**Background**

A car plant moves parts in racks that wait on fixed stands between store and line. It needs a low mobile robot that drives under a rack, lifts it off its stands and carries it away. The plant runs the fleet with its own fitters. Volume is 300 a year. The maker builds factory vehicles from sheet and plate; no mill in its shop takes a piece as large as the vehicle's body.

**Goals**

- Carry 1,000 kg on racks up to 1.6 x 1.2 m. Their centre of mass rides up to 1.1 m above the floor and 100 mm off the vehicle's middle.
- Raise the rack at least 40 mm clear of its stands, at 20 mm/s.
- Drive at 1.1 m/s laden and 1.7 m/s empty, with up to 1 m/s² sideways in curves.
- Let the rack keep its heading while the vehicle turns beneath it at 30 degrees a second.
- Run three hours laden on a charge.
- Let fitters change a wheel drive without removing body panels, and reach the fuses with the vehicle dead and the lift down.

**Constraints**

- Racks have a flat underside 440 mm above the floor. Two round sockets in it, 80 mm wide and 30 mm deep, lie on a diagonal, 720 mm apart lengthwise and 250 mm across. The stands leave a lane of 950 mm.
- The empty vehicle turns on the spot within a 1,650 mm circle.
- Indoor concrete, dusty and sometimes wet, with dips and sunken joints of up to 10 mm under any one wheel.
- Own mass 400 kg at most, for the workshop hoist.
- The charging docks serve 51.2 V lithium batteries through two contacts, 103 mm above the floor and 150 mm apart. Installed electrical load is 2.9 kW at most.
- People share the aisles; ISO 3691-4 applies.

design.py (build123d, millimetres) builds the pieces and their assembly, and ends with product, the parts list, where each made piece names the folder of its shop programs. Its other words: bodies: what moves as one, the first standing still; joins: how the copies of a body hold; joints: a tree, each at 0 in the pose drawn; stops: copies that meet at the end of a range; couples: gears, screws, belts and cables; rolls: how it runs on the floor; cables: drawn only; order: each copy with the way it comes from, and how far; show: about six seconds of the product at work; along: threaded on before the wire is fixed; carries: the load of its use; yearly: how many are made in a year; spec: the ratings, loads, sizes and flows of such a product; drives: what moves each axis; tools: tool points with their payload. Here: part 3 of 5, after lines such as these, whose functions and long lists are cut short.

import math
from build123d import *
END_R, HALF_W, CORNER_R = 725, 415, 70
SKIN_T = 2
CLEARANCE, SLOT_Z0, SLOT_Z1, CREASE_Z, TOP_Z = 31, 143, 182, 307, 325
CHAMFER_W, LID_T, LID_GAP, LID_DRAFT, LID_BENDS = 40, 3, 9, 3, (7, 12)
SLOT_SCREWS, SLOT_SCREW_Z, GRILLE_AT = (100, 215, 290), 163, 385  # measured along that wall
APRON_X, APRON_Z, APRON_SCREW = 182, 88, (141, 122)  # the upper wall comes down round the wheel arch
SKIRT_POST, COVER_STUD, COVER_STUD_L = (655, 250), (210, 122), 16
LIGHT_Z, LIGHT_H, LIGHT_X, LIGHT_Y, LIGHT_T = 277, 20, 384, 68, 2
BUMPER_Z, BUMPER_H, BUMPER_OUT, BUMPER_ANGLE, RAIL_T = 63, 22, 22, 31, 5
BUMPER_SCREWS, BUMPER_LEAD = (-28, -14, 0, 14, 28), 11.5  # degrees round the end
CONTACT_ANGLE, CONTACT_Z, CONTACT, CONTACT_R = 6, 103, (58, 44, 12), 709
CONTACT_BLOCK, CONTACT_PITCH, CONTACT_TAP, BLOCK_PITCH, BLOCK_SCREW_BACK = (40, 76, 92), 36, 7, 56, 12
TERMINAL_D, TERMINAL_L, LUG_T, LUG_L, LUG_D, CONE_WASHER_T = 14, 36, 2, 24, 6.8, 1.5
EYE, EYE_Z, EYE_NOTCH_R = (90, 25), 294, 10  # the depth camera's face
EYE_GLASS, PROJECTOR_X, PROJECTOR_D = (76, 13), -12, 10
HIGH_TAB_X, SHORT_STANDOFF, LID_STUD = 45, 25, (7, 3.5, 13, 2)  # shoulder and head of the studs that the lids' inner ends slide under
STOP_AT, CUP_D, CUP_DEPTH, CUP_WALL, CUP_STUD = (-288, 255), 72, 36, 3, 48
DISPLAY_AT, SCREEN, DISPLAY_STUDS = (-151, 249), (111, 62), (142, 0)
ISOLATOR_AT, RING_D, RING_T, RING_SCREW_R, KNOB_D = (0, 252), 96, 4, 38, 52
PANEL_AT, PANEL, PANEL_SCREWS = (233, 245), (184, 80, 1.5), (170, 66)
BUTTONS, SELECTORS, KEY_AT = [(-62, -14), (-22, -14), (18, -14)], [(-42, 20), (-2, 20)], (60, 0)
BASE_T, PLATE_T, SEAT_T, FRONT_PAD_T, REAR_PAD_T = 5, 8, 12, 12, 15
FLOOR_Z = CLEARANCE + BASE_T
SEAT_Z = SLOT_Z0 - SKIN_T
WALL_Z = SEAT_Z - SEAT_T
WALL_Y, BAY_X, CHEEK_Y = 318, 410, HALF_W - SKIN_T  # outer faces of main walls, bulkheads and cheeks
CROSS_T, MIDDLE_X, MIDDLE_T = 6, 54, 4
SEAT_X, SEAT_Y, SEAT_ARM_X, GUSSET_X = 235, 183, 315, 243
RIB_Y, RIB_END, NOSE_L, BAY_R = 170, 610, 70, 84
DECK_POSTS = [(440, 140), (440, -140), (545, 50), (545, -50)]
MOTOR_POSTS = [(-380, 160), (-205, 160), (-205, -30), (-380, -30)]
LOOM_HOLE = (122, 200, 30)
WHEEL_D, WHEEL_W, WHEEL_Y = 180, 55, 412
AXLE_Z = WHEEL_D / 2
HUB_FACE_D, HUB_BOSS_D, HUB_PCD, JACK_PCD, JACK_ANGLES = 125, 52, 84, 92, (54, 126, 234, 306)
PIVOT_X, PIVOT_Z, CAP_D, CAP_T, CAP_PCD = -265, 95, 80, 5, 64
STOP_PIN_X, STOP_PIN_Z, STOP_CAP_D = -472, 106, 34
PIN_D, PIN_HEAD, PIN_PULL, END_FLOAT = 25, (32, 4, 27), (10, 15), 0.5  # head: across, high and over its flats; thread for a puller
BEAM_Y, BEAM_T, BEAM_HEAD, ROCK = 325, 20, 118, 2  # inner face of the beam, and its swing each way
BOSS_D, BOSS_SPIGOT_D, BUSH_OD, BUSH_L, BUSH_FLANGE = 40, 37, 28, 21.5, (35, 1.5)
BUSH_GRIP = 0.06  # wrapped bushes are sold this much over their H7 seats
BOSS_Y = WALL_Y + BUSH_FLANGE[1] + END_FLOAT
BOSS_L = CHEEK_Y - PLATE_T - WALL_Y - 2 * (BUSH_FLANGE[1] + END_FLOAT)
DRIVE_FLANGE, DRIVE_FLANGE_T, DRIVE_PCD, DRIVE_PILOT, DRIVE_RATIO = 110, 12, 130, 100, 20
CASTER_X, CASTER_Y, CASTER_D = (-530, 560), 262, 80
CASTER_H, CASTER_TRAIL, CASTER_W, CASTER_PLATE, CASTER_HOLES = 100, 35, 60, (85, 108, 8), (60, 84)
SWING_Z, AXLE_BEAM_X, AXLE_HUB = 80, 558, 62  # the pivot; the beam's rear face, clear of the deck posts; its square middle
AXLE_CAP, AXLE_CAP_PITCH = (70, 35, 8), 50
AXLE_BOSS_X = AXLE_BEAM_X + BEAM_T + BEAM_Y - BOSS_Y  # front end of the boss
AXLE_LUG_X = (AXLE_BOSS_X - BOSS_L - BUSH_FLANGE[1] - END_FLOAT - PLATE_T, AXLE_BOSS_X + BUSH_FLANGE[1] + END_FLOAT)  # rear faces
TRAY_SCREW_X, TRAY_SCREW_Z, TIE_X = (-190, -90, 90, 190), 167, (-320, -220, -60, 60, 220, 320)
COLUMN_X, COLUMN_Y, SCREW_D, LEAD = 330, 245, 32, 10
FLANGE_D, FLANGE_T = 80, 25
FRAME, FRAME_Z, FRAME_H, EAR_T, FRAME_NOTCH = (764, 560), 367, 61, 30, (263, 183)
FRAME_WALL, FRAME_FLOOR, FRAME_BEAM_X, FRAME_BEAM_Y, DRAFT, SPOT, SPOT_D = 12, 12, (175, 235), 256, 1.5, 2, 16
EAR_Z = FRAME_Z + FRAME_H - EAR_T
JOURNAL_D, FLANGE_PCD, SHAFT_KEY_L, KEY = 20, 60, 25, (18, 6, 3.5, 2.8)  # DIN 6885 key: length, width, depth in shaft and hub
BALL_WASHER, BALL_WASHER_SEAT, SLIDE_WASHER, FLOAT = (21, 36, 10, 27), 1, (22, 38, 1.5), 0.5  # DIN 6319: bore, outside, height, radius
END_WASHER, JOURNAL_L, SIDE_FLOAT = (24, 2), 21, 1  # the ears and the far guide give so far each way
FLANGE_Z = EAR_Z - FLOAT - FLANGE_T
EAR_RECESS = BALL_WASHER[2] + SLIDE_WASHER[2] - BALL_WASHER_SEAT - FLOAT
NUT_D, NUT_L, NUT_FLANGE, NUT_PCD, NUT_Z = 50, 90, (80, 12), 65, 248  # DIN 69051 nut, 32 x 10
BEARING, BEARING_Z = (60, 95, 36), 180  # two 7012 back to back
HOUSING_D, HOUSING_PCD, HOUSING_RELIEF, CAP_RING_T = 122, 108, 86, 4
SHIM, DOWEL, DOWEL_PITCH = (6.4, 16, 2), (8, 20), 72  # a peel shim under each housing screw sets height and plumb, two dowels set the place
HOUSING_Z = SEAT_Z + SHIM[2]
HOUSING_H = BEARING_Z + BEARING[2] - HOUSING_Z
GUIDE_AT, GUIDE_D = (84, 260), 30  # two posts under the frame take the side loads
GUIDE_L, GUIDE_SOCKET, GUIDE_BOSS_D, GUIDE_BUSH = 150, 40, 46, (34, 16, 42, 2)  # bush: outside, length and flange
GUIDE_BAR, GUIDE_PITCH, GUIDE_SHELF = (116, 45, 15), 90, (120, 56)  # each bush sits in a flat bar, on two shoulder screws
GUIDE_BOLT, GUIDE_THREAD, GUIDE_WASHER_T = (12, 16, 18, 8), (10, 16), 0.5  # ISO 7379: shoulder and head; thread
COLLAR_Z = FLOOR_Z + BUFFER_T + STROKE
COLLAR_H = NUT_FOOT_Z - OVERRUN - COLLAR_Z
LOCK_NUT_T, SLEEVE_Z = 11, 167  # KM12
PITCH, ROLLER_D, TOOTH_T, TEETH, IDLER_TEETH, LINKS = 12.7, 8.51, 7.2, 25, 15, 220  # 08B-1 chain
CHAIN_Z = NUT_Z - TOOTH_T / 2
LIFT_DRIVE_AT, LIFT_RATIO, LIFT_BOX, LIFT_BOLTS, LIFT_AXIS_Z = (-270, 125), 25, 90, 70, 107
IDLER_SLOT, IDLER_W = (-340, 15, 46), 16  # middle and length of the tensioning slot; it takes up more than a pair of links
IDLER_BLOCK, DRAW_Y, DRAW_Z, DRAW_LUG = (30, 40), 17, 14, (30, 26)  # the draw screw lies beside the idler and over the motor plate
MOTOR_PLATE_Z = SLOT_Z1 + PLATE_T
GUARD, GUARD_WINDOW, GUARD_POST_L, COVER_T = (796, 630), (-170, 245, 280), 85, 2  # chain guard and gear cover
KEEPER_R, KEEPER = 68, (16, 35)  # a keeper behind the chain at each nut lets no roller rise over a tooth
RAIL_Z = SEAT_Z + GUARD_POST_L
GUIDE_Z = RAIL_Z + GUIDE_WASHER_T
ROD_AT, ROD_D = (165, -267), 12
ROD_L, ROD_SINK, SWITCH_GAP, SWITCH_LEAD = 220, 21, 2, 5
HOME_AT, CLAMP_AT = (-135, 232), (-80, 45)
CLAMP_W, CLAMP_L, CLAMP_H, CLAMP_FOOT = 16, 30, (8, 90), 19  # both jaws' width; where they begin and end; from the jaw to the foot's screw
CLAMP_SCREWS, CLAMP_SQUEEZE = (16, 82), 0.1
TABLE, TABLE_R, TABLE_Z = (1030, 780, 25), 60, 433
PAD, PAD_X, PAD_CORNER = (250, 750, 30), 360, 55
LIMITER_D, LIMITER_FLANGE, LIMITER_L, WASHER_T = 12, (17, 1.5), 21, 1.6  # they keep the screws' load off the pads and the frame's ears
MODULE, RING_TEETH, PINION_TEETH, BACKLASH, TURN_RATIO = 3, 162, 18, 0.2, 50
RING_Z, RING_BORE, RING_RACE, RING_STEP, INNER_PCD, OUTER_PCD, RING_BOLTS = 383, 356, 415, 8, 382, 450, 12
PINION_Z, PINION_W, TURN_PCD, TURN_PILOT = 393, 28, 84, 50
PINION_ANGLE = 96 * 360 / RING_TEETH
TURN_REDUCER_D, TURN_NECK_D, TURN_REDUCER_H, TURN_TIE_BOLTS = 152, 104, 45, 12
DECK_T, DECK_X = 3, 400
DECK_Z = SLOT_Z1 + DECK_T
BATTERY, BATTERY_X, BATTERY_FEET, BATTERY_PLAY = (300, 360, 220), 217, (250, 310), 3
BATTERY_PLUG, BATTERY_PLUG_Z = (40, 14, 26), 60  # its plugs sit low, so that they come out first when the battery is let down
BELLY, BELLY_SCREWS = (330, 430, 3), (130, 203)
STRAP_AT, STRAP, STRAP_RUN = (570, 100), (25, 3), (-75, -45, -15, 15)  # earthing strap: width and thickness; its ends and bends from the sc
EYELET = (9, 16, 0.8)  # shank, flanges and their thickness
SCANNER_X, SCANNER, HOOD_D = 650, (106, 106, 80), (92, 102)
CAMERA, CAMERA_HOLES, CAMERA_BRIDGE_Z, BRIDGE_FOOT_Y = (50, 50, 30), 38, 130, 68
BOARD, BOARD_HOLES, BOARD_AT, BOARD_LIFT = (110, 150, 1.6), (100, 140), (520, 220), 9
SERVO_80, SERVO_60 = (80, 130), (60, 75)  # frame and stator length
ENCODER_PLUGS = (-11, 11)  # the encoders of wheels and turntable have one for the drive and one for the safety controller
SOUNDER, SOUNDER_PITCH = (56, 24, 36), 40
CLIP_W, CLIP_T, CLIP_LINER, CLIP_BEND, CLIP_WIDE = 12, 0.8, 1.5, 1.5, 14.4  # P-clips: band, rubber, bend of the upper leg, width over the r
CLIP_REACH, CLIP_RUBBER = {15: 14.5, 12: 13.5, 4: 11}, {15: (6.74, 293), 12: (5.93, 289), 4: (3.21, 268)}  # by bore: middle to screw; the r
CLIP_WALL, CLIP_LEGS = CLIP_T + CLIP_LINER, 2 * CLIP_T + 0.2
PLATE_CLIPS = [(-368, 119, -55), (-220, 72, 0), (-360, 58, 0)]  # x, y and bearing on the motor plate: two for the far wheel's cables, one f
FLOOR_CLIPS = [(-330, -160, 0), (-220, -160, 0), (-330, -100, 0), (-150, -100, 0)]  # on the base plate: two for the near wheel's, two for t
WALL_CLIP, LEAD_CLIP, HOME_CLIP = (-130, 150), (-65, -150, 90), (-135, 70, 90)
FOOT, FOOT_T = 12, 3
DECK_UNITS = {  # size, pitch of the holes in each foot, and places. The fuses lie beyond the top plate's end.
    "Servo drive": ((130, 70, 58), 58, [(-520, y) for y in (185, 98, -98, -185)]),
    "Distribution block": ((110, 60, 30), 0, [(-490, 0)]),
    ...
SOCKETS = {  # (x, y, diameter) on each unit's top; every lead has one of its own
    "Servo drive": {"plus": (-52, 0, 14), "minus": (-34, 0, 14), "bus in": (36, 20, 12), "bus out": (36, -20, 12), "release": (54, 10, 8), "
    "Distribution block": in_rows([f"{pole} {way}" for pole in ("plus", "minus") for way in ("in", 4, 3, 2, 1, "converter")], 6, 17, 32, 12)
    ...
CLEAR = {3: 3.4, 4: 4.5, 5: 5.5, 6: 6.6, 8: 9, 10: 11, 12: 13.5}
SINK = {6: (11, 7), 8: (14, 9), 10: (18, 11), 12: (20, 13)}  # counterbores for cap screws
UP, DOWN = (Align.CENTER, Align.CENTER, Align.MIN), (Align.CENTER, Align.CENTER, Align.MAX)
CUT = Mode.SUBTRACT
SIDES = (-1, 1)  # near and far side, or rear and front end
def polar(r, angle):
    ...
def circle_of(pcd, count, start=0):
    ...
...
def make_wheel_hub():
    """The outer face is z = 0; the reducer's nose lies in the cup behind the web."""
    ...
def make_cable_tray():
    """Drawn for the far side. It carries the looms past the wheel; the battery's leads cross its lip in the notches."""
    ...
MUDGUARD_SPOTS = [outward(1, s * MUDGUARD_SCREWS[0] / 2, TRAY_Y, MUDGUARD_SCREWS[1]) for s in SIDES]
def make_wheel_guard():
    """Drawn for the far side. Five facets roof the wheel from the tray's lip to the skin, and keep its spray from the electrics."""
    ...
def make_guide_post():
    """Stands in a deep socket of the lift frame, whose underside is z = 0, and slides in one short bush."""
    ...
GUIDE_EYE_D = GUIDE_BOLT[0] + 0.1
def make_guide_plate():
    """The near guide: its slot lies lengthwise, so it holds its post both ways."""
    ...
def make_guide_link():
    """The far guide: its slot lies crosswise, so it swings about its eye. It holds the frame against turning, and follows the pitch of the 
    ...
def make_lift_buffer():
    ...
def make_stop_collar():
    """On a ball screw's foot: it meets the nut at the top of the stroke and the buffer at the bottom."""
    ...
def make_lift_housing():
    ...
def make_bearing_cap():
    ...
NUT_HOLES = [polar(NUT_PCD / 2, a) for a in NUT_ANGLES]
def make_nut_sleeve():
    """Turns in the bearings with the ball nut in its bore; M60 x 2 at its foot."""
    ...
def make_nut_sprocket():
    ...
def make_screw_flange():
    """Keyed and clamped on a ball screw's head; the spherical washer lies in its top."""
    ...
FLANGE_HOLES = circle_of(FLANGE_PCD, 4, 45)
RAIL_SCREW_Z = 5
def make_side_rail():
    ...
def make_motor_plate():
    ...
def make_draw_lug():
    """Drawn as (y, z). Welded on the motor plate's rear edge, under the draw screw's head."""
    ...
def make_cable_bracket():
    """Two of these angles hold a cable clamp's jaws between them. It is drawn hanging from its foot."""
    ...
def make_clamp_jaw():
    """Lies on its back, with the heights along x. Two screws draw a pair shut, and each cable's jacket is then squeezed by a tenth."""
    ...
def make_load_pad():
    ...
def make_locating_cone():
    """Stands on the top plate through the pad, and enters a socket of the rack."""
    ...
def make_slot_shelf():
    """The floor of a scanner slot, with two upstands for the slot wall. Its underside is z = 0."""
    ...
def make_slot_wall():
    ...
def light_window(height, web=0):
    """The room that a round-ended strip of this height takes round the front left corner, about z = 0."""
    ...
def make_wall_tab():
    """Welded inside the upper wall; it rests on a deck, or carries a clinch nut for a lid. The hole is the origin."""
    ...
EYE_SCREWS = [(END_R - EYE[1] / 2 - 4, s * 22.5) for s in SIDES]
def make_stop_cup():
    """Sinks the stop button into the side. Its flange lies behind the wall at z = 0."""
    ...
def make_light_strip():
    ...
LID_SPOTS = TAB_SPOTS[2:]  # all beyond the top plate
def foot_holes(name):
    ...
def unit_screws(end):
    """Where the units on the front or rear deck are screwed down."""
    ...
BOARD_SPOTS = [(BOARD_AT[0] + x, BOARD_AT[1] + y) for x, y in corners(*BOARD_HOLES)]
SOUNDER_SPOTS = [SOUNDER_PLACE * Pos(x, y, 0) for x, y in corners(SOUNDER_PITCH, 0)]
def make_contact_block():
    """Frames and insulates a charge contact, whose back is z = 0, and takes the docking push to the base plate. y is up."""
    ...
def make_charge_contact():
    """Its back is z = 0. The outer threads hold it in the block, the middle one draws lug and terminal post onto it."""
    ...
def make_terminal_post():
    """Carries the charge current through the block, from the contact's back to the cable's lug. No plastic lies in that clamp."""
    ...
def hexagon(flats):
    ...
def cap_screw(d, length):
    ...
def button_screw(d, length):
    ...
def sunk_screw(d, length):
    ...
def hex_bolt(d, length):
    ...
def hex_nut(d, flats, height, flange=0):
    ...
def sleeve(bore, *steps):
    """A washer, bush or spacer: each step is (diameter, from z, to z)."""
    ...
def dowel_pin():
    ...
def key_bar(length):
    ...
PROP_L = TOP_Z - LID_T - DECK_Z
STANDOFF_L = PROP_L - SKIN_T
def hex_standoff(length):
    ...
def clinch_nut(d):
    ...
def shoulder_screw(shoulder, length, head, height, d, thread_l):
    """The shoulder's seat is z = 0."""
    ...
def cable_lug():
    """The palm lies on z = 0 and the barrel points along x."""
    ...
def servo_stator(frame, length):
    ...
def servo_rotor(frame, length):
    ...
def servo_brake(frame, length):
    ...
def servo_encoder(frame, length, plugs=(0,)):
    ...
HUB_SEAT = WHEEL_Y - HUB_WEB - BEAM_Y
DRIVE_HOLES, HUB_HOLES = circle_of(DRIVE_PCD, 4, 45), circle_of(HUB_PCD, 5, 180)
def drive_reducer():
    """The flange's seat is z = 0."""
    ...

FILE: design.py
def drive_output():
    with BuildPart() as output:
        add(sleeve(0, (83.92, 0.5, HUB_SEAT), (DRIVE_PILOT - 1, HUB_SEAT - 12, HUB_SEAT), (HUB_BOSS_D - 0.03, HUB_SEAT, HUB_SEAT + 12)))
        chamfer(rims(output, HUB_BOSS_D - 0.03, HUB_SEAT + 12), 1)
        Cylinder(SERVO_80[0] / 10 + 0.1, 13, align=UP, mode=CUT)
        with Locations((0, 0, HUB_SEAT + 12)):
            Cylinder(19, 3, align=DOWN, mode=CUT)
        with Locations((0, 0, HUB_SEAT - 5.9)), Locations(*HUB_HOLES):
            Cylinder(4, 11.8, mode=CUT)
    return output.part


def drive_plug():
    """The grease plug in the middle of the reducer's boss."""
    with BuildPart() as plug:
        Cylinder(13, 2, align=UP)
        extrude(hexagon(15), 5.5)
        with Locations((0, 0, 5.5)):
            Hole(2.5, 3)
    return plug.part


def wheel_tyre():
    """The outer face is z = 0."""
    with BuildPart() as tyre:
        Cylinder(WHEEL_D / 2, WHEEL_W, align=DOWN)
        fillet(rims(tyre, WHEEL_D), 5)
        Hole(HUB_FACE_D / 2)
    return tyre.part


def keyed_shaft(steps, key_z, key_l=SHAFT_KEY_L):
    """A reducer's output shaft: the last step is its journal, with a keyway and M8 in its end."""
    with BuildPart() as shaft:
        add(sleeve(0, *steps))
        chamfer(rims(shaft, steps[-1][0], steps[-1][2]), 0.5)
        with Locations(key_spot(key_z)):
            add(key_bar(key_l), mode=CUT)
        with Locations((0, 0, steps[-1][2])):
            Hole(4, 18)
    return shaft.part


SPROCKET_HUB = 28
LIFT_SHAFT_Z = NUT_Z - SLOT_Z1  # the sprocket's top above the reducer's face
LIFT_KEY_Z = LIFT_SHAFT_Z - SPROCKET_HUB / 2


def lift_reducer():
    """The mounting face is z = 0; the motor lies toward -y."""
    drop = SLOT_Z1 - LIFT_AXIS_Z
    with BuildPart() as case:
        with BuildSketch():
            RectangleRounded(LIFT_BOX, LIFT_BOX, 4)
        extrude(amount=-drop - LIFT_BOX / 2)
        Cylinder(30, 3, align=UP)
        with Locations((0, 0, -5)):
            Cylinder(20.5, drop + 30, align=DOWN, mode=CUT)
        Cylinder(12.54, 12, mode=CUT)
        with Locations(outward(-1, 0, 0, -drop)):
            Cylinder(SERVO_80[0] / 10 + 0.1, LIFT_BOX, align=UP, mode=CUT)
        with Locations(*corners(LIFT_BOLTS, LIFT_BOLTS)):
            Hole(4, 16)
    return case.part


def lift_output():
    shoulder = LIFT_SHAFT_Z - SPROCKET_HUB
    return keyed_shaft([(40, LIFT_AXIS_Z - SLOT_Z1 - 34.5, -5.5), (25, -5.5, shoulder), (JOURNAL_D - 0.02, shoulder, LIFT_SHAFT_Z - 0.5)], LIFT_KEY_Z)


TURN_KEY_Z = PINION_Z - FRAME_Z + PINION_W / 2

def turn_reducer():
    """The mounting face is z = 0."""
    with BuildPart() as case:
        add(sleeve(25.08, (TURN_PILOT - 0.04, 0, 6), (TURN_NECK_D, -12, 0), (TURN_REDUCER_D, -37, -12), (TURN_REDUCER_D - 8, -40, -37), (TURN_REDUCER_D, -TURN_REDUCER_H, -40)))
        chamfer(rims(case, TURN_REDUCER_D, -12, -37) + rims(case, TURN_PILOT - 0.04, 6), 1)
        with Locations((0, 0, -37)), PolarLocations(TURN_REDUCER_D / 2 - 3, TURN_TIE_BOLTS):  # its tie bolts show in the groove
            Cylinder(2.5, 3, align=DOWN)
        with Locations((0, 0, -14)):
            Cylinder(55, 13, align=DOWN, mode=CUT)
        with Locations(*circle_of(TURN_PCD, 4, PINION_ANGLE + 45)):
            Hole(3, 11)
    return case.part


def turn_output():
    shoulder = PINION_Z - FRAME_Z
    return keyed_shaft([(108, -26.5, -14.5), (25, -14.5, shoulder), (JOURNAL_D - 0.02, shoulder, shoulder + PINION_W - 0.5)], TURN_KEY_Z)


# ======================================================================= Bought: casters, lift and turntable parts
def caster_plate():
    """Casters are drawn standing on z = 0."""
    under = CASTER_H - CASTER_PLATE[2]
    with BuildPart() as plate:
        with BuildSketch(Plane.XY.offset(under)):
            RectangleRounded(*CASTER_PLATE[:2], 8)
        extrude(amount=CASTER_PLATE[2])
        with Locations((0, 0, under)):
            Cylinder(36, 5, align=DOWN)
        with Locations((0, 0, CASTER_H)):
            CounterBoreHole(10, 17, 5)
        with Locations(*corners(*CASTER_HOLES)):
            Hole(CLEAR[8] / 2)
        with Locations(facing(0, 35, under - 2)):  # grease nipple
            Cylinder(2.5, 7, align=UP)
    return plate.part


def caster_fork():
    crown, axle = CASTER_H - CASTER_PLATE[2] - 5.05, (-CASTER_TRAIL, CASTER_D / 2)
    with BuildPart() as fork:
        add(sleeve(0, (84, crown - 5, crown), (19.92, crown, CASTER_H - 4.9), (30, CASTER_H - 4.9, CASTER_H - 1)))
        with BuildSketch(Plane.XZ):
            Polygon((-21, crown - 4), (axle[0] - 12, axle[1] + 4), (axle[0] + 10, axle[1] - 8), (21, crown - 4), align=None)
            with Locations(axle):
                Circle(13.1)
        extrude(amount=CASTER_W / 2 + 5, both=True)
        with Locations((0, 0, crown - 5)):
            Box(2 * CASTER_D, CASTER_W + 1, CASTER_H, align=DOWN, mode=CUT)
        with Locations(outward(1, axle[0], 0, axle[1])):
            Cylinder(5.97, CASTER_W + 26)
        for side in SIDES:
            extrude(Plane(outward(side, axle[0], CASTER_W / 2 + 5, axle[1])) * hexagon(17), 7)
    return fork.part


def caster_wheels():
    with BuildPart() as wheels:
        r = CASTER_D / 2
        add(sleeve(12, (CASTER_D, -CASTER_W / 2, -1), (30, -1, 1), (CASTER_D, 1, CASTER_W / 2)))
        fillet(rims(wheels, 2 * r), 3)
    return wheels.part


THREAD_Z = COLLAR_Z + COLLAR_H
THREAD_L = FLANGE_Z - THREAD_Z
SCREW_KEY_Z, SCREW_TOP = THREAD_L + JOURNAL_L / 2, THREAD_L + JOURNAL_L


def ball_screw():
    """The thread begins at z = 0. Both ends are machined to order."""
    with BuildPart() as groove:
        with BuildLine():
            turn = Helix(LEAD, LEAD, SCREW_D / 2 + 0.6)
        with BuildSketch(Plane.XZ), Locations((SCREW_D / 2 + 0.6, 0)):
            Circle(3.3)
        sweep(path=turn, is_frenet=True)
    with BuildPart() as screw:
        add(keyed_shaft([(JOURNAL_D - 0.02, -7.5, 0), (SCREW_D, 0, THREAD_L), (JOURNAL_D - 0.02, THREAD_L, SCREW_TOP)], SCREW_KEY_Z, KEY[0]))
        with Locations((0, 0, -7.5)):
            Cylinder(5, 24, align=UP, mode=CUT)
        for k in range(int(THREAD_L // LEAD) - 1):
            with Locations(Pos(0, 0, (k + 1) * LEAD) * Rot(0, 0, 135)):
                add(groove.part, mode=CUT)
    return screw.part


def ball_nut():
    """The flange's seat is z = 0."""
    with BuildPart() as nut:
        add(sleeve(SCREW_D + 0.1, (NUT_FLANGE[0], 0, NUT_FLANGE[1]), (NUT_D - 0.03, NUT_FLANGE[1] - NUT_L, 0)))
        chamfer(rims(nut, NUT_D - 0.03, NUT_FLANGE[1] - NUT_L), 1)
        Box(2 * NUT_FLANGE[0], 62, 2 * NUT_L, mode=Mode.INTERSECT)
        with Locations(*NUT_HOLES):
            Hole(CLEAR[8] / 2)
    return nut.part


def ball_washer(seat):
    """The convex washer of a DIN 6319 pair, or the hollow seat that rocks on it. The pair stands on z = 0."""
    bore, outside, height, radius = BALL_WASHER
    with BuildPart() as washer:
        add(sleeve(bore + 2, (outside, 3.5, height)) if seat else sleeve(bore, (outside, 0, height)))
        with Locations((0, 0, 1.5 - math.sqrt(radius ** 2 - outside ** 2 / 4))):
            Sphere(radius, mode=CUT if seat else Mode.INTERSECT)
    return washer.part


def bearing_ring(bore, outside):
    with BuildPart() as ring:
        Cylinder(outside / 2, BEARING[2], align=UP)
        Hole(bore / 2)
        chamfer(ring.edges().filter_by(GeomType.CIRCLE), 0.6)
    return ring.part


def lock_nut():
    with BuildPart() as nut:
        Cylinder(40, LOCK_NUT_T, align=UP)
        chamfer(rims(nut, 80, LOCK_NUT_T), 3.5)
        Hole(BEARING[0] / 2)
        with PolarLocations(40, 4):
            Box(6, 7, 3 * LOCK_NUT_T, mode=CUT)
    return nut.part


def drive_sprocket():
    """The top face is z = 0."""
    with BuildPart() as sprocket:
        with Locations((0, 0, -TOOTH_T / 2)):
            add(toothed_disc(TEETH))
        Cylinder(30, SPROCKET_HUB, align=DOWN)
        extrude(keyed_bore(), -SPROCKET_HUB, mode=CUT)
    return sprocket.part


def idler_sprocket():
    with BuildPart() as sprocket:
        add(toothed_disc(IDLER_TEETH))
        Cylinder(20, IDLER_W - 4)
        Hole(11.04)
    return sprocket.part


def roller_chain():
    """Inner and outer links in turn, in place round the six sprockets; its middle is z = 0."""
    def link(width, gap, pin):
        with BuildPart() as part:
            with BuildSketch():
                SlotCenterToCenter(PITCH, 11.8)
            extrude(amount=width / 2, both=True)
            Box(3 * PITCH, PITCH, gap, mode=CUT)
            with GridLocations(PITCH, 0, 2, 1):
                Cylinder(pin / 2, width if pin == ROLLER_D else 17)
                if pin == ROLLER_D:
                    Hole(2.3)
        return part.part.solid()

    links = link(11.3, 7.75, ROLLER_D), link(14.5, 11.4, 4.45)
    spots = [Location((p + q) / 2, (0, 0, math.degrees(math.atan2(q.Y - p.Y, q.X - p.X)))) for p, q in zip(CHAIN_PINS, CHAIN_PINS[1:] + CHAIN_PINS[:1])]
    return Part(Compound([links[k % 2].moved(spot) for k, spot in enumerate(spots)]).wrapped)


RING_H = TABLE_Z - RING_Z - RING_STEP
INNER_HOLES, OUTER_HOLES = circle_of(INNER_PCD, RING_BOLTS, 15), circle_of(OUTER_PCD, RING_BOLTS, 15)


def slewing_inner():
    with BuildPart() as ring:
        add(sleeve(RING_BORE, (RING_RACE - 0.1, 0, RING_H)))
        with Locations((0, 0, RING_H)), Locations(*INNER_HOLES):
            CounterBoreHole(CLEAR[10] / 2, SINK[10][0] / 2, SINK[10][1])
    return ring.part


def slewing_outer():
    with BuildPart() as ring:
        extrude(gear_outline(RING_TEETH), PINION_W + 2, dir=(0, 0, 1))
        Cylinder(OUTER_PCD / 2 + 11, RING_H, align=UP)
        Hole(RING_RACE / 2)
        with Locations((0, 0, RING_H)), Locations(*OUTER_HOLES):
            Hole(5, 25)
    return ring.part


def clip_band(bore):
    """A P-clip stands on z = 0; the cables run along y and the screw is at +x."""
    r, bend, end = bore / 2 + CLIP_LINER + CLIP_T / 2, CLIP_BEND + CLIP_T / 2, CLIP_REACH[bore] + CLIP_W / 2
    axis, upper = r + CLIP_T / 2, CLIP_LEGS - CLIP_T / 2
    fall = math.degrees(math.asin((axis - upper - bend) / (r + bend)))
    knee = polar(r + bend, fall)[0]
    with BuildPart() as strap:
        with BuildLine(Plane.XZ) as path:
            Line((end, CLIP_T / 2), (0, CLIP_T / 2))
            CenterArc((0, axis), r, -90, -270 - fall)
            CenterArc((knee, upper + bend), bend, 180 - fall, 90 + fall)
            Line((knee, upper), (end, upper))
        with BuildSketch(Plane(origin=(end, 0, CLIP_T / 2), x_dir=(0, 1, 0), z_dir=(-1, 0, 0))):
            Rectangle(CLIP_W, CLIP_T)
        sweep(path=path.line)
        with Locations((CLIP_REACH[bore], 0)):
            Cylinder(2.65, 10, mode=CUT)
        fillet(strap.edges().filter_by(Axis.Z).group_by(Axis.X)[-1], 0.4 * CLIP_W)
    return strap.part


def clip_liner(bore):
    straight, arc = CLIP_RUBBER[bore]
    with BuildPart() as liner:
        with BuildSketch(Plane.YZ) as channel:  # grips the band's edges
            with Locations((0, CLIP_LINER / 2)):
                Rectangle(CLIP_WIDE, CLIP_WALL + CLIP_T)
            with Locations((0, CLIP_T / 2)):
                Rectangle(CLIP_W + 0.1, CLIP_T + 0.1, mode=CUT)
            with Locations((0, -0.5)):
                Rectangle(CLIP_W - 4, 1.2, mode=CUT)
        extrude(amount=straight)
        revolve(channel.sketch, Axis((0, 0, bore / 2 + CLIP_WALL), (0, 1, 0)), arc)
        split(bisect_by=Plane.XY)
    return liner.part


# ======================================================================= Bought: electrics
def battery():
    """Drawn in place."""
    with BuildPart() as case:
        with Locations((BATTERY_X, 0, CLEARANCE)):
            Box(*BATTERY, align=UP)
        fillet(case.edges().filter_by(Axis.Z), 6)
        with Locations(*BATTERY_PLUGS):  # their leads leave upward
            Box(*BATTERY_PLUG, align=(Align.CENTER, Align.MIN, Align.MAX))
        with Locations(*lifted(CLEARANCE, BATTERY_HOLES, FLIP)):
            Hole(3, 12)
    return case.part


def deck_unit(name, fins=0):
    """A case that stands on z = 0, with a foot at each end and its sockets on top."""
    size = DECK_UNITS[name][0]
    with BuildPart() as case:
        Box(*size, align=UP)
        fillet(case.edges().filter_by(Axis.Z), 3)
        if fins:
            with Locations((0, 0, size[2])), GridLocations(0, 7, 1, fins):
                Box(size[0] / 3, 4, 24, mode=CUT)
        for x, y, d in SOCKETS[name].values():
            with Locations((x, y, size[2])):
                Cylinder(d / 2, 8, align=UP)
        Box(size[0] + 2 * FOOT, size[1], FOOT_T, align=UP)
        with Locations(*foot_holes(name)):
            Hole(CLEAR[4] / 2)
    return case.part


def servo_drive():
    with BuildPart() as drive:
        add(deck_unit("Servo drive", 9))
        with Locations(facing(0, DECK_UNITS["Servo drive"][0][0] / 2, 28)), Locations((-15, 0), (15, 0)):  # motor and encoder
            Cylinder(9, 6, align=UP)
    return drive.part


def radio():
    with BuildPart() as unit:
        add(deck_unit("Radio"))
        with GridLocations(50, 0, 2, 1), Locations((0, -10, 20)):  # antennas, under the plastic lid
            Cylinder(4.5, 85, align=UP)
    return unit.part


def scanner():
    """Upside down: the case stands on the deck and the hood hangs through it."""
    with BuildPart() as case:
        Box(*SCANNER, align=UP)
        fillet(case.edges().filter_by(Axis.Z), 6)
        with Locations((0, 0, SCANNER[2])), Locations((-30, 0)):
            Cylinder(8, 8, align=UP)
        with Locations(*SCANNER_HOLES):
            Cylinder(2, 7, align=UP, mode=CUT)
    return case.part


def scanner_hood():
    """The window widens downward to a rounded cap."""
    depth, cap = DECK_Z - SLOT_Z0 - 3, 16
    with BuildPart() as hood:
        revolve(half_section([(0, 0), (0, -depth), (HOOD_D[1] / 2, -depth), (HOOD_D[1] / 2, cap - depth), (HOOD_D[0] / 2, 0)]), Axis.Z)
        fillet(rims(hood, HOOD_D[1], -depth), 5)
    return hood.part


def code_camera():
    """The lens looks up; the case is tapped right through."""
    with BuildPart() as camera:
        Box(*CAMERA, align=DOWN)
        fillet(camera.edges().filter_by(Axis.Z), 4)
        Cylinder(14, 18, align=UP)
        with Locations(*corners(CAMERA_HOLES, CAMERA_HOLES)):
            Hole(2)
        with Locations(facing(180, CAMERA[0] / 2, -CAMERA[2] / 2)):
            Cylinder(6, 8, align=UP)
    return camera.part


def depth_camera():
    """The face is z = 0."""
    with BuildPart() as camera:
        with BuildSketch():
            SlotOverall(*EYE)
        extrude(amount=-EYE[1])
        fillet(camera.edges().group_by(Axis.Z)[-1], 1.5)
        add(depth_glass(), mode=CUT)
        with Locations(*[Pos(y, -EYE[1] / 2, x - END_R) * Rot(90, 0, 0) for x, y in EYE_SCREWS]):
            Hole(1.5, 6)
    return camera.part


def depth_glass():
    with BuildPart() as glass:
        with BuildSketch():
            SlotOverall(*EYE_GLASS)
            with Locations((PROJECTOR_X, 0)):
                Circle(PROJECTOR_D / 2, mode=CUT)
        extrude(amount=-1)
    return glass.part


def sounder():
    """Hangs from z = 0."""
    with BuildPart() as case:
        Box(*SOUNDER, align=DOWN)
        fillet(case.edges().filter_by(Axis.Z), 3)
        with Locations(*corners(SOUNDER_PITCH, 0)):
            Hole(2, 7)
    return case.part


def safety_edge():
    """A rubber switching profile on a tapped rail, rolled to the end's radius."""
    with BuildPart() as edge:
        with BuildSketch(Plane.XZ.rotated((0, 0, -BUMPER_ANGLE))) as section:
            with Locations((END_R, BUMPER_Z)):
                Rectangle(BUMPER_OUT, BUMPER_H, align=(Align.MIN, Align.CENTER))
            fillet(section.vertices().group_by(Axis.X)[-1], 7)
        revolve(axis=Axis.Z, revolution_arc=2 * BUMPER_ANGLE)
        with Locations(*[facing(a, END_R, BUMPER_Z) for a in BUMPER_SCREWS]):
            Cylinder(2, 2 * RAIL_T, mode=CUT)
    return edge.part


def led_band():
    with BuildPart() as leds:
        extrude(band(SKIN_T, SKIN_T + 4, 1), LIGHT_H, both=True)
        add(light_window(LIGHT_H + 4), mode=Mode.INTERSECT)
    return leds.part


# Panel switches: the panel's face is z = 0.
def switch_barrel(d, bezel, height, cap=0):
    with BuildPart() as barrel:
        add(sleeve(0, (d, -14, 0), (bezel, 0, height)))
        chamfer(rims(barrel, bezel, height), 1)
        if cap:
            with Locations((0, 0, height)):
                Cylinder(cap / 2, 3, align=DOWN, mode=CUT)
    return barrel.part


def button_bezel():
    with BuildPart() as bezel:
        add(sleeve(22.1, (29.5, 0, 9)))
        chamfer(rims(bezel, 29.5, 9), 1)
        with Locations((0, 0, 9)):
            Hole(12.05, 7)
    return bezel.part


def switch_block(d, depth):
    """The fixing ring with its contacts; its seat behind the panel is z = 0."""
    with BuildPart() as block:
        Cylinder(d / 2 + 3.5, 14, align=DOWN)
        with Locations((0, 0, -14)):
            Box(d + 6, d + 8, depth - 14, align=DOWN)
        Cylinder(d / 2, 13, align=DOWN, mode=CUT)
    return block.part


def mushroom():
    with BuildPart() as head:
        add(sleeve(0, (20, 8, 20), (40, 20, 37)))
        fillet(rims(head, 40, 37), 7)
    return head.part


def selector():
    with BuildPart() as knob:
        add(switch_barrel(16, 22, 6))
        with BuildSketch(Plane.XY.offset(6)):
            SlotOverall(19, 6, rotation=60)
        extrude(amount=9)
    return knob.part


def key_switch():
    with BuildPart() as lock:
        add(switch_barrel(22, 27, 8))
        with Locations((0, 0, 8)):
            Cylinder(9, 1.5, align=DOWN, mode=CUT)
            Cylinder(6, 3, align=DOWN)
            Box(2, 8, 8, mode=CUT)
    return lock.part


def key_plate():
    with BuildPart() as plate:
        with BuildSketch():
            RectangleRounded(40, 44, 2)
        extrude(amount=1)
        Hole(11.15)
    return plate.part


def display_case():
    """The flange's seat behind the wall is z = 0."""
    with BuildPart() as case:
        with BuildSketch():
            RectangleRounded(DISPLAY_STUDS[0] + 16, SCREEN[1] + 14, 4)
        extrude(amount=-CUP_WALL)
        Box(SCREEN[0] + 13, SCREEN[1] + 12, 30, align=DOWN)
        with Locations(*corners(*DISPLAY_STUDS)):
            Hole(3.5)
    return case.part


def display_screen():
    with BuildPart() as screen:
        with BuildSketch():
            RectangleRounded(*SCREEN, 1)
        extrude(amount=SKIN_T)
    return screen.part


def isolator_body():
    """The flange's seat behind the wall is z = 0; two poles, in at +x and out at -x."""
    with BuildPart() as body:
        add(sleeve(0, (2 * RING_SCREW_R + 12, -7, 0), (28, 0, SKIN_T + 1), (10, 0, 14)))
        Box(60, 60, 66, align=DOWN)
        with Locations((0, 0, -48)), GridLocations(0, 24, 1, 2):
            Cylinder(5, 72, rotation=(0, 90, 0))
        with Locations(*RING_SCREWS):
            Hole(2, 7)
    return body.part


def isolator_knob():
    with BuildPart() as knob:
        with Locations((0, 0, SKIN_T + 1)):
            Cone(KNOB_D / 2, KNOB_D / 2 - 2, 12, align=UP)
        with BuildSketch(Plane.XY.offset(SKIN_T + 13)):
            SlotOverall(KNOB_D - 6, 13, rotation=90)
        extrude(amount=12)
        fillet(knob.edges().group_by(Axis.Z)[-1], 2)
        Cylinder(5, 14, align=UP, mode=CUT)
    return knob.part


# ======================================================================= Where the copies stand
def lifted(z, spots, turn=Location()):
    return [Pos(*spot, z) * turn for spot in spots]


def round_each(places, spots, z=0, turn=Location()):
    return [place * spot for place in places for spot in lifted(z, spots, turn)]


def across(x):
    """Stands a plate, drawn as (y, z), from x forward."""
    return Rot(0, 0, 90) * upright(-x)


def both_sides(x, y, z):
    return [outward(side, x, y, z) for side in SIDES]


def behind(place, depth):
    return place * Pos(0, 0, -depth)


ENDS = [at_end(1), at_end(-1)]
QUARTERS = [Location(), FLIP, Rot(0, 180, 0), Rot(0, 0, 180)]
COLUMN_PLACES, GUIDE_BOLTS = lifted(0, COLUMNS), round_each(lifted(RAIL_Z, GUIDES), GUIDE_HOLES)
PIVOTS = both_sides(PIVOT_X, 0, PIVOT_Z)
BOSSES = [place * Pos(0, 0, BOSS_Y) for place in PIVOTS] + [facing(180, -AXLE_BOSS_X, SWING_Z)]
AXLE_PIN = facing(0, AXLE_LUG_X[1] + PLATE_T, SWING_Z)
CAPS, STOP_CAPS = both_sides(PIVOT_X, HALF_W, PIVOT_Z), both_sides(STOP_PIN_X, HALF_W, STOP_PIN_Z)
REDUCERS, WHEELS = both_sides(0, BEAM_Y, AXLE_Z), both_sides(0, WHEEL_Y, AXLE_Z)
WHEEL_MOTORS = [behind(place, DRIVE_FLANGE_T) for place in REDUCERS]
CASTERS = [Pos(x, s * CASTER_Y, 0) for x in CASTER_X for s in SIDES]
CASTER_AXLES = [place * outward(-1, -CASTER_TRAIL, 0, CASTER_D / 2) for place in CASTERS]
LIFT_FACE, TURN_FACE = Pos(*LIFT_DRIVE_AT, SLOT_Z1), Pos(*PINION_AT, FRAME_Z)
LIFT_SHAFT = DRIVE_SPROCKET_PLACE * Pos(0, 0, SLOT_Z1)
LIFT_MOTOR = Pos(0, LIFT_DRIVE_AT[1], 0) * outward(1, LIFT_DRIVE_AT[0], -LIFT_BOX / 2, LIFT_AXIS_Z)
TURN_SHAFT = TURN_FACE * Rot(0, 0, PINION_ANGLE + 180 / PINION_TEETH)
TURN_MOTOR = behind(TURN_FACE, TURN_REDUCER_H) * Rot(0, 0, -90)
IDLER_AT = Pos(taut_idler_x(), IDLER_SLOT[1], 0)
FLOOR_SEAT_Z = FRAME_Z + FRAME_FLOOR - SPOT
PADS = [end * Pos(PAD_X, 0, TABLE_Z + TABLE[2]) for end in ENDS]
CLAMPS = [Pos(*CLAMP_AT, FRAME_Z), Pos(*CLAMP_AT, FLOOR_Z) * FLIP]
CLAMP_HALVES = [clamp * end for clamp in CLAMPS for end in ENDS]
ON_PLATE, ON_FLOOR = [[Pos(x, y, z) * Rot(0, 0, bearing) for x, y, bearing in clips] for clips, z in ((PLATE_CLIPS, MOTOR_PLATE_Z), (FLOOR_CLIPS, FLOOR_Z))]
ON_WALLS = both_sides(WALL_CLIP[0], PLATE_T - WALL_Y, WALL_CLIP[1])[::-1]
LEAD_CLIP_PLACE = Pos(*LEAD_CLIP[:2], FLOOR_Z) * Rot(0, 0, LEAD_CLIP[2])
HOME_CLIP_PLACE = Pos(*HOME_CLIP[:2], FRAME_Z) * Rot(0, 0, HOME_CLIP[2]) * Rot(0, 180, 0)
CLIPS = {15: ON_PLATE + ON_FLOOR + ON_WALLS, 12: [LEAD_CLIP_PLACE], 4: [HOME_CLIP_PLACE]}
LIMITS = [outward(-1, x, -ROD_AT[1] + ROD_D / 2 + SWITCH_GAP, z) for x, z in LIMIT_SPOTS]
CUPS = [outward(side, -side * STOP_AT[0], CHEEK_Y, STOP_AT[1]) for side in SIDES]
STOPS = [behind(cup, CUP_DEPTH) for cup in CUPS]
DISPLAY, ISOLATOR = [outward(-1, x, CHEEK_Y, z) for x, z in (DISPLAY_AT, ISOLATOR_AT)]
PANEL_BACK = outward(-1, PANEL_AT[0], CHEEK_Y, PANEL_AT[1])
PUSH_BUTTONS, SELECTOR_PLACES, (KEY_PLACE,) = [round_each([PANEL_BACK], spots, PANEL[2]) for spots in (BUTTONS, SELECTORS, [KEY_AT])]
STUDS = round_each(CUPS, corners(2 * CUP_STUD, 0), 0, FLIP) + round_each([DISPLAY], corners(*DISPLAY_STUDS), 0, FLIP)
COVER_STUDS = [place * FLIP for place in both_sides(COVER_STUD[0], CHEEK_Y, COVER_STUD[1])]
EYE_PLACE = facing(0, END_R, EYE_Z)
EYE_SHELF_Z = EYE_Z - EYE[1] / 2 - SKIN_T
TABS = [end * spot for end in ENDS for spot in TAB_SPOTS]

HIGH_TABS = [Pos(0, 0, TOP_Z - LID_T - SHORT_STANDOFF - SKIN_T) * end * spot for end in ENDS for spot in HIGH_TAB_SPOTS]
GUARD_Z = RAIL_Z + KEEPER[1]
FLANGE_TOPS = lifted(FLANGE_Z + FLANGE_T, COLUMNS)
DRAW_LUG_X = MOTOR_POSTS[0][0] - 15
TRAYS = [Rot(0, 0, 180), Location()]
PROPS = [end * spot for end in ENDS for spot in PROP_SPOTS]
LID_STUDS = [Pos(0, 0, TOP_Z - LID_T) * end * spot for end in ENDS for spot in HIGH_TAB_SPOTS]
GROMMETS = [place for x in (-LOOM_HOLE[0], LOOM_HOLE[0]) for place in both_sides(x, WALL_Y - PLATE_T, LOOM_HOLE[1])]
CONTACTS = [facing(s * CONTACT_ANGLE, CONTACT_R, CONTACT_Z) for s in SIDES]
LUGS = [behind(place, TERMINAL_L) * Rot(0, 0, 90 + 90 * s) * FLIP for s, place in zip(SIDES, CONTACTS)]  # their barrels point to the middle
UNITS = {name: lifted(DECK_Z, places) for name, (_, _, places) in DECK_UNITS.items()}
SCANNERS = [end * Pos(SCANNER_X, 0, DECK_Z) for end in ENDS]
CAMERAS = [Pos(0, 0, CAMERA_BRIDGE_Z - CAMERA[2]) * FLIP, Pos(0, 0, FRAME_Z)]

SCREWS = {  # standard, thread, length and places; all are set with medium thread locker, except those that bear on ABS or on a cable lug
    "Reducer screw": ("ISO4762", 8, 30, round_each(WHEEL_MOTORS, DRIVE_HOLES, 0, FLIP)),
    "Wheel screw": ("ISO4762", 8, 16, round_each(WHEELS, HUB_HOLES, -SINK[8][1])),
    "Caster screw": ("ISO4762", 8, 20, round_each(CASTERS, corners(*CASTER_HOLES), CASTER_H - CASTER_PLATE[2], FLIP)),
    "Cable tray screw": ("ISO7380", 5, 10, [tray * outward(1, x, WALL_Y + SKIN_T, TRAY_SCREW_Z) for tray in TRAYS for x in TRAY_SCREW_X]),
    "Wheel guard screw": ("ISO7380", 4, 8, [tray * spot * Pos(0, 0, SKIN_T) for tray in TRAYS for spot in MUDGUARD_SPOTS]),
    "Pivot cap screw": ("ISO10642", 5, 12, round_each(CAPS, circle_of(CAP_PCD, 6, 30), CAP_T)),
    "Axle cap screw": ("ISO4762", 6, 16, round_each([AXLE_PIN], AXLE_CAP_HOLES, AXLE_CAP[2])),
    "Stop cap screw": ("ISO10642", 6, 20, round_each(STOP_CAPS, [(0, 0)], CAP_T)),
    "Housing screw": ("ISO4762", 6, 90, round_each(COLUMN_PLACES, HOUSING_HOLES, HOUSING_Z + HOUSING_H + CAP_RING_T)),
    "Ball nut screw": ("ISO4762", 8, 30, round_each(NUT_PLACES, NUT_HOLES, NUT_Z + NUT_FLANGE[1])),
    "Collar screw": ("ISO4762", 10, 30, lifted(COLLAR_Z + SINK[10][1], COLUMNS, FLIP)),
    "Lift reducer screw": ("ISO4762", 8, 20, round_each([LIFT_FACE], corners(LIFT_BOLTS, LIFT_BOLTS), PLATE_T)),
    "Motor plate screw": ("ISO4762", 8, 20, lifted(MOTOR_PLATE_Z, MOTOR_POSTS)),
    "Shaft end screw": ("ISO7380", 8, 16, [Pos(*LIFT_DRIVE_AT, NUT_Z + 2), Pos(*PINION_AT, PINION_Z + PINION_W + 2)]),
    "Idler bolt": ("ISO4017", 12, 90, [IDLER_AT * Pos(0, 0, CHAIN_Z + IDLER_W / 2)]),
    "Draw screw": ("ISO4017", 8, 90, [Pos(0, IDLER_SLOT[1] + DRAW_Y, 0) * facing(180, -DRAW_LUG_X, MOTOR_PLATE_Z + DRAW_Z)]),
    "Rail screw": ("ISO7380", 5, 12, lifted(RAIL_Z + RAIL_SCREW_Z, RAIL_SPOTS)),
    "Flange screw": ("ISO4762", 8, 40, round_each(FLANGE_TOPS, FLANGE_HOLES, LIMITER_L)),
    "Journal screw": ("ISO7380", 8, 16, lifted(FLANGE_Z + JOURNAL_L + 0.5 + END_WASHER[1], COLUMNS)),
    "Post screw": ("ISO4762", 12, 30, lifted(FRAME_Z + FRAME_H - SINK[12][1], GUIDES)),
    "Turn reducer screw": ("ISO4762", 6, 20, lifted(FLOOR_SEAT_Z, TURN_BOLTS)),
    "Rod screw": ("ISO4762", 6, 50, lifted(FRAME_Z + FRAME_H - ROD_SINK, [ROD_AT])),
    "Bracket screw": ("ISO4762", 6, 20, lifted(FLOOR_SEAT_Z, CLAMP_BOLTS)),
    "Clamp screw": ("ISO4762", 6, 30, [clamp * facing(0, CLAMP_W / 2 + DECK_T, -height) for clamp in CLAMPS for height in CLAMP_SCREWS]),
    "Clamp foot screw": ("ISO7380", 6, 10, lifted(FLOOR_Z + DECK_T, CLAMP_BOLTS)),
    "Clip screw": ("ISO7380", 5, 8, [place * Pos(0, CLIP_REACH[bore], CLIP_LEGS) for bore, places in CLIPS.items() for place in places]),
    "Rack camera screw": ("ISO4762", 4, 20, lifted(FLOOR_SEAT_Z, corners(CAMERA_HOLES, CAMERA_HOLES))),
    "Inner ring screw": ("ISO4762", 10, 45, lifted(RING_Z + RING_H - SINK[10][1], INNER_HOLES)),
    "Outer ring screw": ("ISO4762", 10, 35, lifted(TABLE_Z + TABLE[2] - SINK[10][1], OUTER_HOLES)),
    "Pad screw": ("ISO4762", 8, 40, round_each(PADS, PAD_HOLES, LIMITER_L)),
    "Cone screw": ("ISO4762", 12, 30, lifted(TABLE_Z + SINK[12][1], CONE_SPOTS[::-1], FLIP)),
    "Home target": ("ISO10642", 8, 20, lifted(TABLE_Z, [HOME_AT], FLIP)),
    "Floor camera screw": ("ISO7380", 4, 10, lifted(CAMERA_BRIDGE_Z + DECK_T, corners(CAMERA_HOLES, CAMERA_HOLES))),
    "Bridge screw": ("ISO7380", 6, 10, lifted(FLOOR_Z + DECK_T, BRIDGE_HOLES)),
    "Battery screw": ("ISO7380", 6, 12, lifted(CLEARANCE - BELLY[2], BATTERY_HOLES, FLIP)),
    "Belly screw": ("ISO7380", 6, 8, lifted(CLEARANCE - BELLY[2], BELLY_HOLES, FLIP)),
    "Strap screw": ("ISO7380", 6, 10, lifted(CLEARANCE - STRAP[1] - 2 * EYELET[2], [STRAP_AT], FLIP)),
    "Contact screw": ("ISO7380", 6, 35, round_each(CONTACTS, corners(CONTACT_PITCH, 0), CONTACT[2] - CONTACT_BLOCK[0] - WASHER_T, FLIP)),
    "Terminal screw": ("ISO4762", 6, 45, [place * Pos(0, 0, LUG_T + CONE_WASHER_T) for place in LUGS]),
    "Block screw": ("ISO4762", 6, 100, [Pos(0, 0, FLOOR_Z + CONTACT_BLOCK[2] + WASHER_T) * hole for hole in BLOCK_HOLES]),
    "Edge screw": ("ISO7380", 4, 6, [end * facing(a, END_R - SKIN_T, BUMPER_Z) * FLIP for end in ENDS for a in BUMPER_SCREWS]),
    "Apron screw": ("ISO7380", 8, 10, [place for end in (1, -1) for place in both_sides(end * APRON_SCREW[0], HALF_W, APRON_SCREW[1])]),
    "Shelf screw": ("ISO7380", 6, 12, round_each(ENDS, [(SKIRT_POST[0], s * SKIRT_POST[1]) for s in SIDES], SLOT_Z0)),
    "Slot wall screw": ("ISO7380", 4, 8, [end * on_slot_wall(s, along, SLOT_SCREW_Z) for end in ENDS for s in SIDES for along in SLOT_SCREWS]),
    "Front unit screw": ("ISO7380", 4, 10, lifted(DECK_Z + FOOT_T, unit_screws(1))),
    "Rear unit screw": ("ISO7380", 4, 10, lifted(DECK_Z + FOOT_T, unit_screws(-1))),
    "Scanner screw": ("ISO7380", 4, 8, round_each(SCANNERS, SCANNER_HOLES, -DECK_T, FLIP)),
    "Guard screw": ("ISO4762", 5, 45, lifted(GUARD_Z + COVER_T, GUARD_SPOTS)),
    "Cover screw": ("ISO10642", 3, 8, lifted(FRAME_Z + FRAME_H + COVER_T, COVER_SPOTS)),
    "Sounder screw": ("ISO7380", 4, 8, [Pos(0, 0, DECK_T) * spot for spot in SOUNDER_SPOTS]),
    "Board screw": ("ISO7380", 3, 6, lifted(DECK_Z + BOARD_LIFT + BOARD[2], BOARD_SPOTS)),
    "Deck screw": ("ISO7380", 8, 16, round_each(ENDS, DECK_POSTS, DECK_Z)),
    "Panel screw": ("ISO7380", 4, 6, round_each([PANEL_BACK], corners(*PANEL_SCREWS), PANEL[2])),
    "Ring screw": ("ISO7380", 4, 12, round_each([ISOLATOR], RING_SCREWS, SKIN_T + RING_T)),
    "Depth camera screw": ("ISO7380", 3, 6, lifted(EYE_SHELF_Z, EYE_SCREWS, FLIP)),
    "Lid screw": ("ISO7380", 5, 10, [end * Pos(0, 0, TOP_Z) * spot for end in ENDS for spot in LID_SPOTS]),
}


def screws(name):
    standard, d, length, places = SCREWS[name]
    screw = {"ISO4762": cap_screw, "ISO7380": button_screw, "ISO10642": sunk_screw, "ISO4017": hex_bolt}[standard](d, length)
    return [place * screw for place in places]


if __name__ == "__main__":
    main_wall, bulkhead, gusset, lift_seat, rib_brace = make_main_wall(), make_bulkhead(), make_gusset(), make_lift_seat(), make_rib_brace()
    rear_cheek, front_cheek, caster_rib, front_pad = make_rear_cheek(), make_front_cheek(), make_caster_rib(), make_front_pad()
    deck_post, skirt_post, beam, boss, rear_pad = make_deck_post(), make_skirt_post(), make_rocker_beam(), make_rocker_boss(), make_rear_pad()
    pivot_pin, pivot_cap, stop_pin, stop_cap = make_pivot_pin(), make_pivot_cap(), make_stop_pin(), make_stop_cap()
    hub, tread, buffer, collar = make_wheel_hub(), wheel_tyre(), make_lift_buffer(), make_stop_collar()
    guide_shelf, guide_post, side_rail, cable_tray, wheel_guard, terminal_post = make_guide_shelf(), make_guide_post(), make_side_rail(), make_cable_tray(), make_wheel_guard(), make_terminal_post()
    housing, bearing_cap, nut_sleeve, nut_sprocket, screw_flange = make_lift_housing(), make_bearing_cap(), make_nut_sleeve(), make_nut_sprocket(), make_screw_flange()
    cable_bracket, load_pad, cone, slot_shelf, slot_wall = make_cable_bracket(), make_load_pad(), make_locating_cone(), make_slot_shelf(), make_slot_wall()
    wall_tab, stop_cup, light_strip, contact_block, contact = make_wall_tab(), make_stop_cup(), make_light_strip(), make_contact_block(), make_charge_contact()

    stator, rotor, brake, encoder = [part(*SERVO_80) for part in (servo_stator, servo_rotor, servo_brake, servo_encoder)]
    reducer, output, plug, plate, fork, twin_wheel = drive_reducer(), drive_output(), drive_plug(), caster_plate(), caster_fork(), caster_wheels()
    bush = sleeve(PIN_D, (BUSH_OD + BUSH_GRIP, BUSH_FLANGE[1] - BUSH_L, 0), (BUSH_FLANGE[0], 0, BUSH_FLANGE[1]))
    guide_bush = sleeve(GUIDE_D, (GUIDE_BUSH[0] + BUSH_GRIP, GUIDE_BUSH[3] - GUIDE_BUSH[1], 0), (GUIDE_BUSH[2], 0, GUIDE_BUSH[3]))
    convex_washer, hollow_washer, slide_washer = ball_washer(False), ball_washer(True), sleeve(SLIDE_WASHER[0], (SLIDE_WASHER[1], -SLIDE_WASHER[2], 0))
    keeper, lug, cone_washer, lid_stud = sleeve(5.3, (KEEPER[0], 0, KEEPER[1])), cable_lug(), sleeve(6.4, (14, 0, CONE_WASHER_T)), shoulder_screw(*LID_STUD, 5, 7)
    guide_bolt, guide_washer = shoulder_screw(*GUIDE_BOLT, *GUIDE_THREAD), sleeve(GUIDE_EYE_D, (GUIDE_BOLT[2], 0, GUIDE_WASHER_T))
    shim, dowel, long_stud = sleeve(SHIM[0], (SHIM[1], 0, SHIM[2])), dowel_pin(), sleeve(0, (6.5, 0, 1), (5, 0, COVER_STUD_L))
    jaw, cable_clip, cable_liner, quarter = make_clamp_jaw(), clip_band(15), clip_liner(15), Rot(0, 0, 90)
    spindle, spindle_nut, inner_ring, outer_ring, slotted_nut = ball_screw(), ball_nut(), bearing_ring(BEARING[0], 79.92), bearing_ring(80, BEARING[1]), lock_nut()
    key, shaft_key, nut_m4, nut_m5 = key_bar(KEY[0]), key_bar(SHAFT_KEY_L), clinch_nut(4), clinch_nut(5)
    end_washer, nut_m6, stud, stud_nut = sleeve(8.4, (END_WASHER[0], 0, END_WASHER[1])), hex_nut(6, 10, 5.2), sleeve(0, (6.5, 0, 1), (5, 0, 12)), hex_nut(5, 8, 5, 11.8)
    limit_switch, limit_nut, board_post = sleeve(0, (12, 0, 68), (9, 68, 74)), hex_nut(12, 15, 2.5), sleeve(3, (4.2, 0, 12))
    drive, contactor, scanner_case, hood, camera = servo_drive(), deck_unit("Contactor"), scanner(), scanner_hood(), code_camera()
    limiter, washer_m6 = sleeve(8.5, (LIMITER_D, -LIMITER_L, 0), (LIMITER_FLANGE[0], -LIMITER_FLANGE[1], 0)), sleeve(6.4, (18, 0, WASHER_T))

    bumper, leds, wheel_encoder = safety_edge(), led_band(), servo_encoder(*SERVO_80, ENCODER_PLUGS)
    standoff, short_standoff, guard_post, prop = [hex_standoff(length) for length in (STANDOFF_L, SHORT_STANDOFF, GUARD_POST_L, PROP_L)]
    grommet = sleeve(LOOM_HOLE[2] - 6, (LOOM_HOLE[2] + 6, -2, 0), (LOOM_HOLE[2], 0, PLATE_T), (LOOM_HOLE[2] + 6, PLATE_T, PLATE_T + 2))
    stop_barrel, stop_head, block_22, block_16 = switch_barrel(22, 29.5, 11, 20), mushroom(), switch_block(22, 44), switch_block(16, 30)
    bezel, button_cap, selector_knob = button_bezel(), sleeve(0, (22, -14, 2), (24, 2, 9.5)), selector()

    assembly = Compound(children=[
        Pos(0, 0, CLEARANCE) * make_base_plate(),  # Base plate-1
        *[upright(y) * main_wall for y in (PLATE_T - WALL_Y, WALL_Y)],  # Main wall
        *[end * across(BAY_X - CROSS_T) * bulkhead for end in ENDS],  # Bulkhead
        *[end * across(s * GUSSET_X - CROSS_T / 2) * gusset for end in ENDS for s in SIDES],  # Gusset
        across(MIDDLE_X - MIDDLE_T) * make_middle_bulkhead(),  # Middle bulkhead-1
        *[Pos(0, 0, RAIL_Z - SEAT_T / 2) * turn * guide_shelf for turn in (FLIP, Location())],  # Guide shelf
        *[Pos(0, 0, WALL_Z + SEAT_T / 2) * turn * lift_seat for turn in QUARTERS],  # Lift seat
        *[upright(y) * rear_cheek for y in (PLATE_T - CHEEK_Y, CHEEK_Y)],  # Rear cheek
        *[upright(y) * front_cheek for y in (PLATE_T - CHEEK_Y, CHEEK_Y)],  # Front cheek
        *[upright(s * RIB_Y + PLATE_T / 2) * caster_rib for s in SIDES],  # Caster rib
        *[Pos(BAY_X, s * (WALL_Y - PLATE_T - BRACE_L / 2), FLOOR_Z) * rib_brace for s in SIDES],  # Rib brace
        across(AXLE_LUG_X[0]) * make_rear_axle_lug(),  # Rear axle lug-1
        across(AXLE_LUG_X[1]) * make_front_axle_lug(),  # Front axle lug-1
        *[place * deck_post for place in lifted(FLOOR_Z, POST_SPOTS)],  # Deck post
        *[place * skirt_post for place in lifted(FLOOR_Z, corners(2 * SKIRT_POST[0], 2 * SKIRT_POST[1]))],  # Skirt post
        *[place * grommet for place in GROMMETS],  # Grommet
        *[place * cable_tray for place in TRAYS],  # Cable tray
        *[place * wheel_guard for place in TRAYS],  # Wheel guard
        *[behind(place, 2 * SKIN_T) * FLIP * nut_m4 for place in SCREWS["Wheel guard screw"][3]],  # Tray nut

        *[upright(y) * beam for y in (-BEAM_Y, BEAM_Y + BEAM_T)],  # Rocker beam
        across(AXLE_BEAM_X) * make_axle_beam(),  # Axle beam-1
        *[place * boss for place in BOSSES],  # Rocker boss
        *[Pos(0, 0, CASTER_H + FRONT_PAD_T / 2) * turn * front_pad for turn in (FLIP, Location())],  # Front pad
        *[place * Pos(0, 0, CASTER_H + REAR_PAD_T / 2) * turn * rear_pad for place, turn in zip(CASTERS, (FLIP, Location()))],  # Rear pad
        *[place * end * bush for place in BOSSES for end in (FLIP, Pos(0, 0, BOSS_L))],  # Pivot bush
        *[place * Pos(0, 0, CHEEK_Y) * pivot_pin for place in PIVOTS],  # Pivot pin
        AXLE_PIN * pivot_pin,  # Pivot pin-3
        *[place * pivot_cap for place in CAPS],  # Pivot cap
        AXLE_PIN * make_axle_cap(),  # Axle cap-1
        *[behind(place, SKIN_T + PLATE_T) * stop_pin for place in STOP_CAPS],  # Stop pin
        *[place * stop_cap for place in STOP_CAPS],  # Stop cap
        *[place * reducer for place in REDUCERS],  # Wheel reducer
        *[place * output for place in REDUCERS],  # Wheel reducer output
        *[place * Pos(0, 0, HUB_SEAT + 9) * plug for place in REDUCERS],  # Wheel reducer plug
        *[place * stator for place in WHEEL_MOTORS],  # Wheel motor stator
        *[place * rotor for place in WHEEL_MOTORS],  # Wheel motor rotor
        *[place * brake for place in WHEEL_MOTORS],  # Wheel brake
        *[place * wheel_encoder for place in WHEEL_MOTORS],  # Wheel encoder
        *[place * hub for place in WHEELS],  # Wheel hub
        *[place * tread for place in WHEELS],  # Wheel tread
        *[place * plate for place in CASTERS],  # Caster plate
        *[place * fork for place in CASTERS],  # Caster fork
        *[place * twin_wheel for place in CASTER_AXLES],  # Caster wheel

        *[place * buffer for place in lifted(FLOOR_Z, COLUMNS)],  # Lift buffer
        Pos(*GUIDES[0], GUIDE_Z) * make_guide_plate(),  # Guide plate-1
        Pos(*GUIDES[1], GUIDE_Z) * make_guide_link(),  # Guide link-1
        *[place * guide_bush for place in lifted(GUIDE_Z + GUIDE_BAR[2], GUIDES)],  # Guide bush
        *[place * guide_washer for place in GUIDE_BOLTS],  # Guide washer
        *[place * guide_bolt for place in GUIDE_BOLTS],  # Guide screw
        *[place * dowel for place in round_each(COLUMN_PLACES, DOWEL_HOLES, SEAT_Z - DOWEL[1] / 2)],  # Housing dowel
        *[place * shim for place in round_each(COLUMN_PLACES, HOUSING_HOLES, SEAT_Z)],  # Housing shim
        *[place * housing for place in lifted(HOUSING_Z, COLUMNS)],  # Lift housing
        *[place * bearing_cap for place in lifted(HOUSING_Z + HOUSING_H, COLUMNS)],  # Bearing cap
        *[place * outer_ring for place in lifted(BEARING_Z, COLUMNS)],  # Bearing outer ring
        *[place * inner_ring for place in lifted(BEARING_Z, COLUMNS)],  # Bearing inner ring
        *[place * slotted_nut for place in lifted(BEARING_Z - LOCK_NUT_T, COLUMNS)],  # Bearing lock nut
        *[place * Pos(0, 0, SLEEVE_Z) * nut_sleeve for place in NUT_PLACES],  # Nut sleeve
        *[place * Pos(0, 0, NUT_Z - TOOTH_T) * nut_sprocket for place in NUT_PLACES],  # Nut sprocket
        *[place * Pos(0, 0, NUT_Z) * spindle_nut for place in NUT_PLACES],  # Ball nut
        *[place * spindle for place in lifted(THREAD_Z, COLUMNS)],  # Ball screw
        *[place * collar for place in lifted(COLLAR_Z, COLUMNS)],  # Stop collar
        *[place * key_spot(THREAD_Z + SCREW_KEY_Z) * key for place in COLUMN_PLACES],  # Screw key
        *[place * screw_flange for place in lifted(FLANGE_Z, COLUMNS)],  # Screw flange
        *[behind(place, END_WASHER[1]) * end_washer for place in SCREWS["Journal screw"][3]],  # Journal washer
        *[behind(place, BALL_WASHER_SEAT) * convex_washer for place in FLANGE_TOPS],  # Spherical washer
        *[behind(place, BALL_WASHER_SEAT) * hollow_washer for place in FLANGE_TOPS],  # Spherical seat
        *[place * slide_washer for place in lifted(EAR_Z + EAR_RECESS, COLUMNS)],  # Sliding washer
        *[place * limiter for place in SCREWS["Flange screw"][3]],  # Flange sleeve
        Pos(0, 0, SLOT_Z1) * make_motor_plate(),  # Motor plate-1
        Pos(0, IDLER_SLOT[1] + DRAW_Y, MOTOR_PLATE_Z) * across(DRAW_LUG_X) * make_draw_lug(),  # Draw lug-1
        LIFT_FACE * lift_reducer(),  # Lift reducer-1
        LIFT_SHAFT * lift_output(),  # Lift reducer output-1
        LIFT_MOTOR * stator,  # Lift motor stator-1
        LIFT_MOTOR * rotor,  # Lift motor rotor-1
        LIFT_MOTOR * brake,  # Lift brake-1
        LIFT_MOTOR * encoder,  # Lift encoder-1
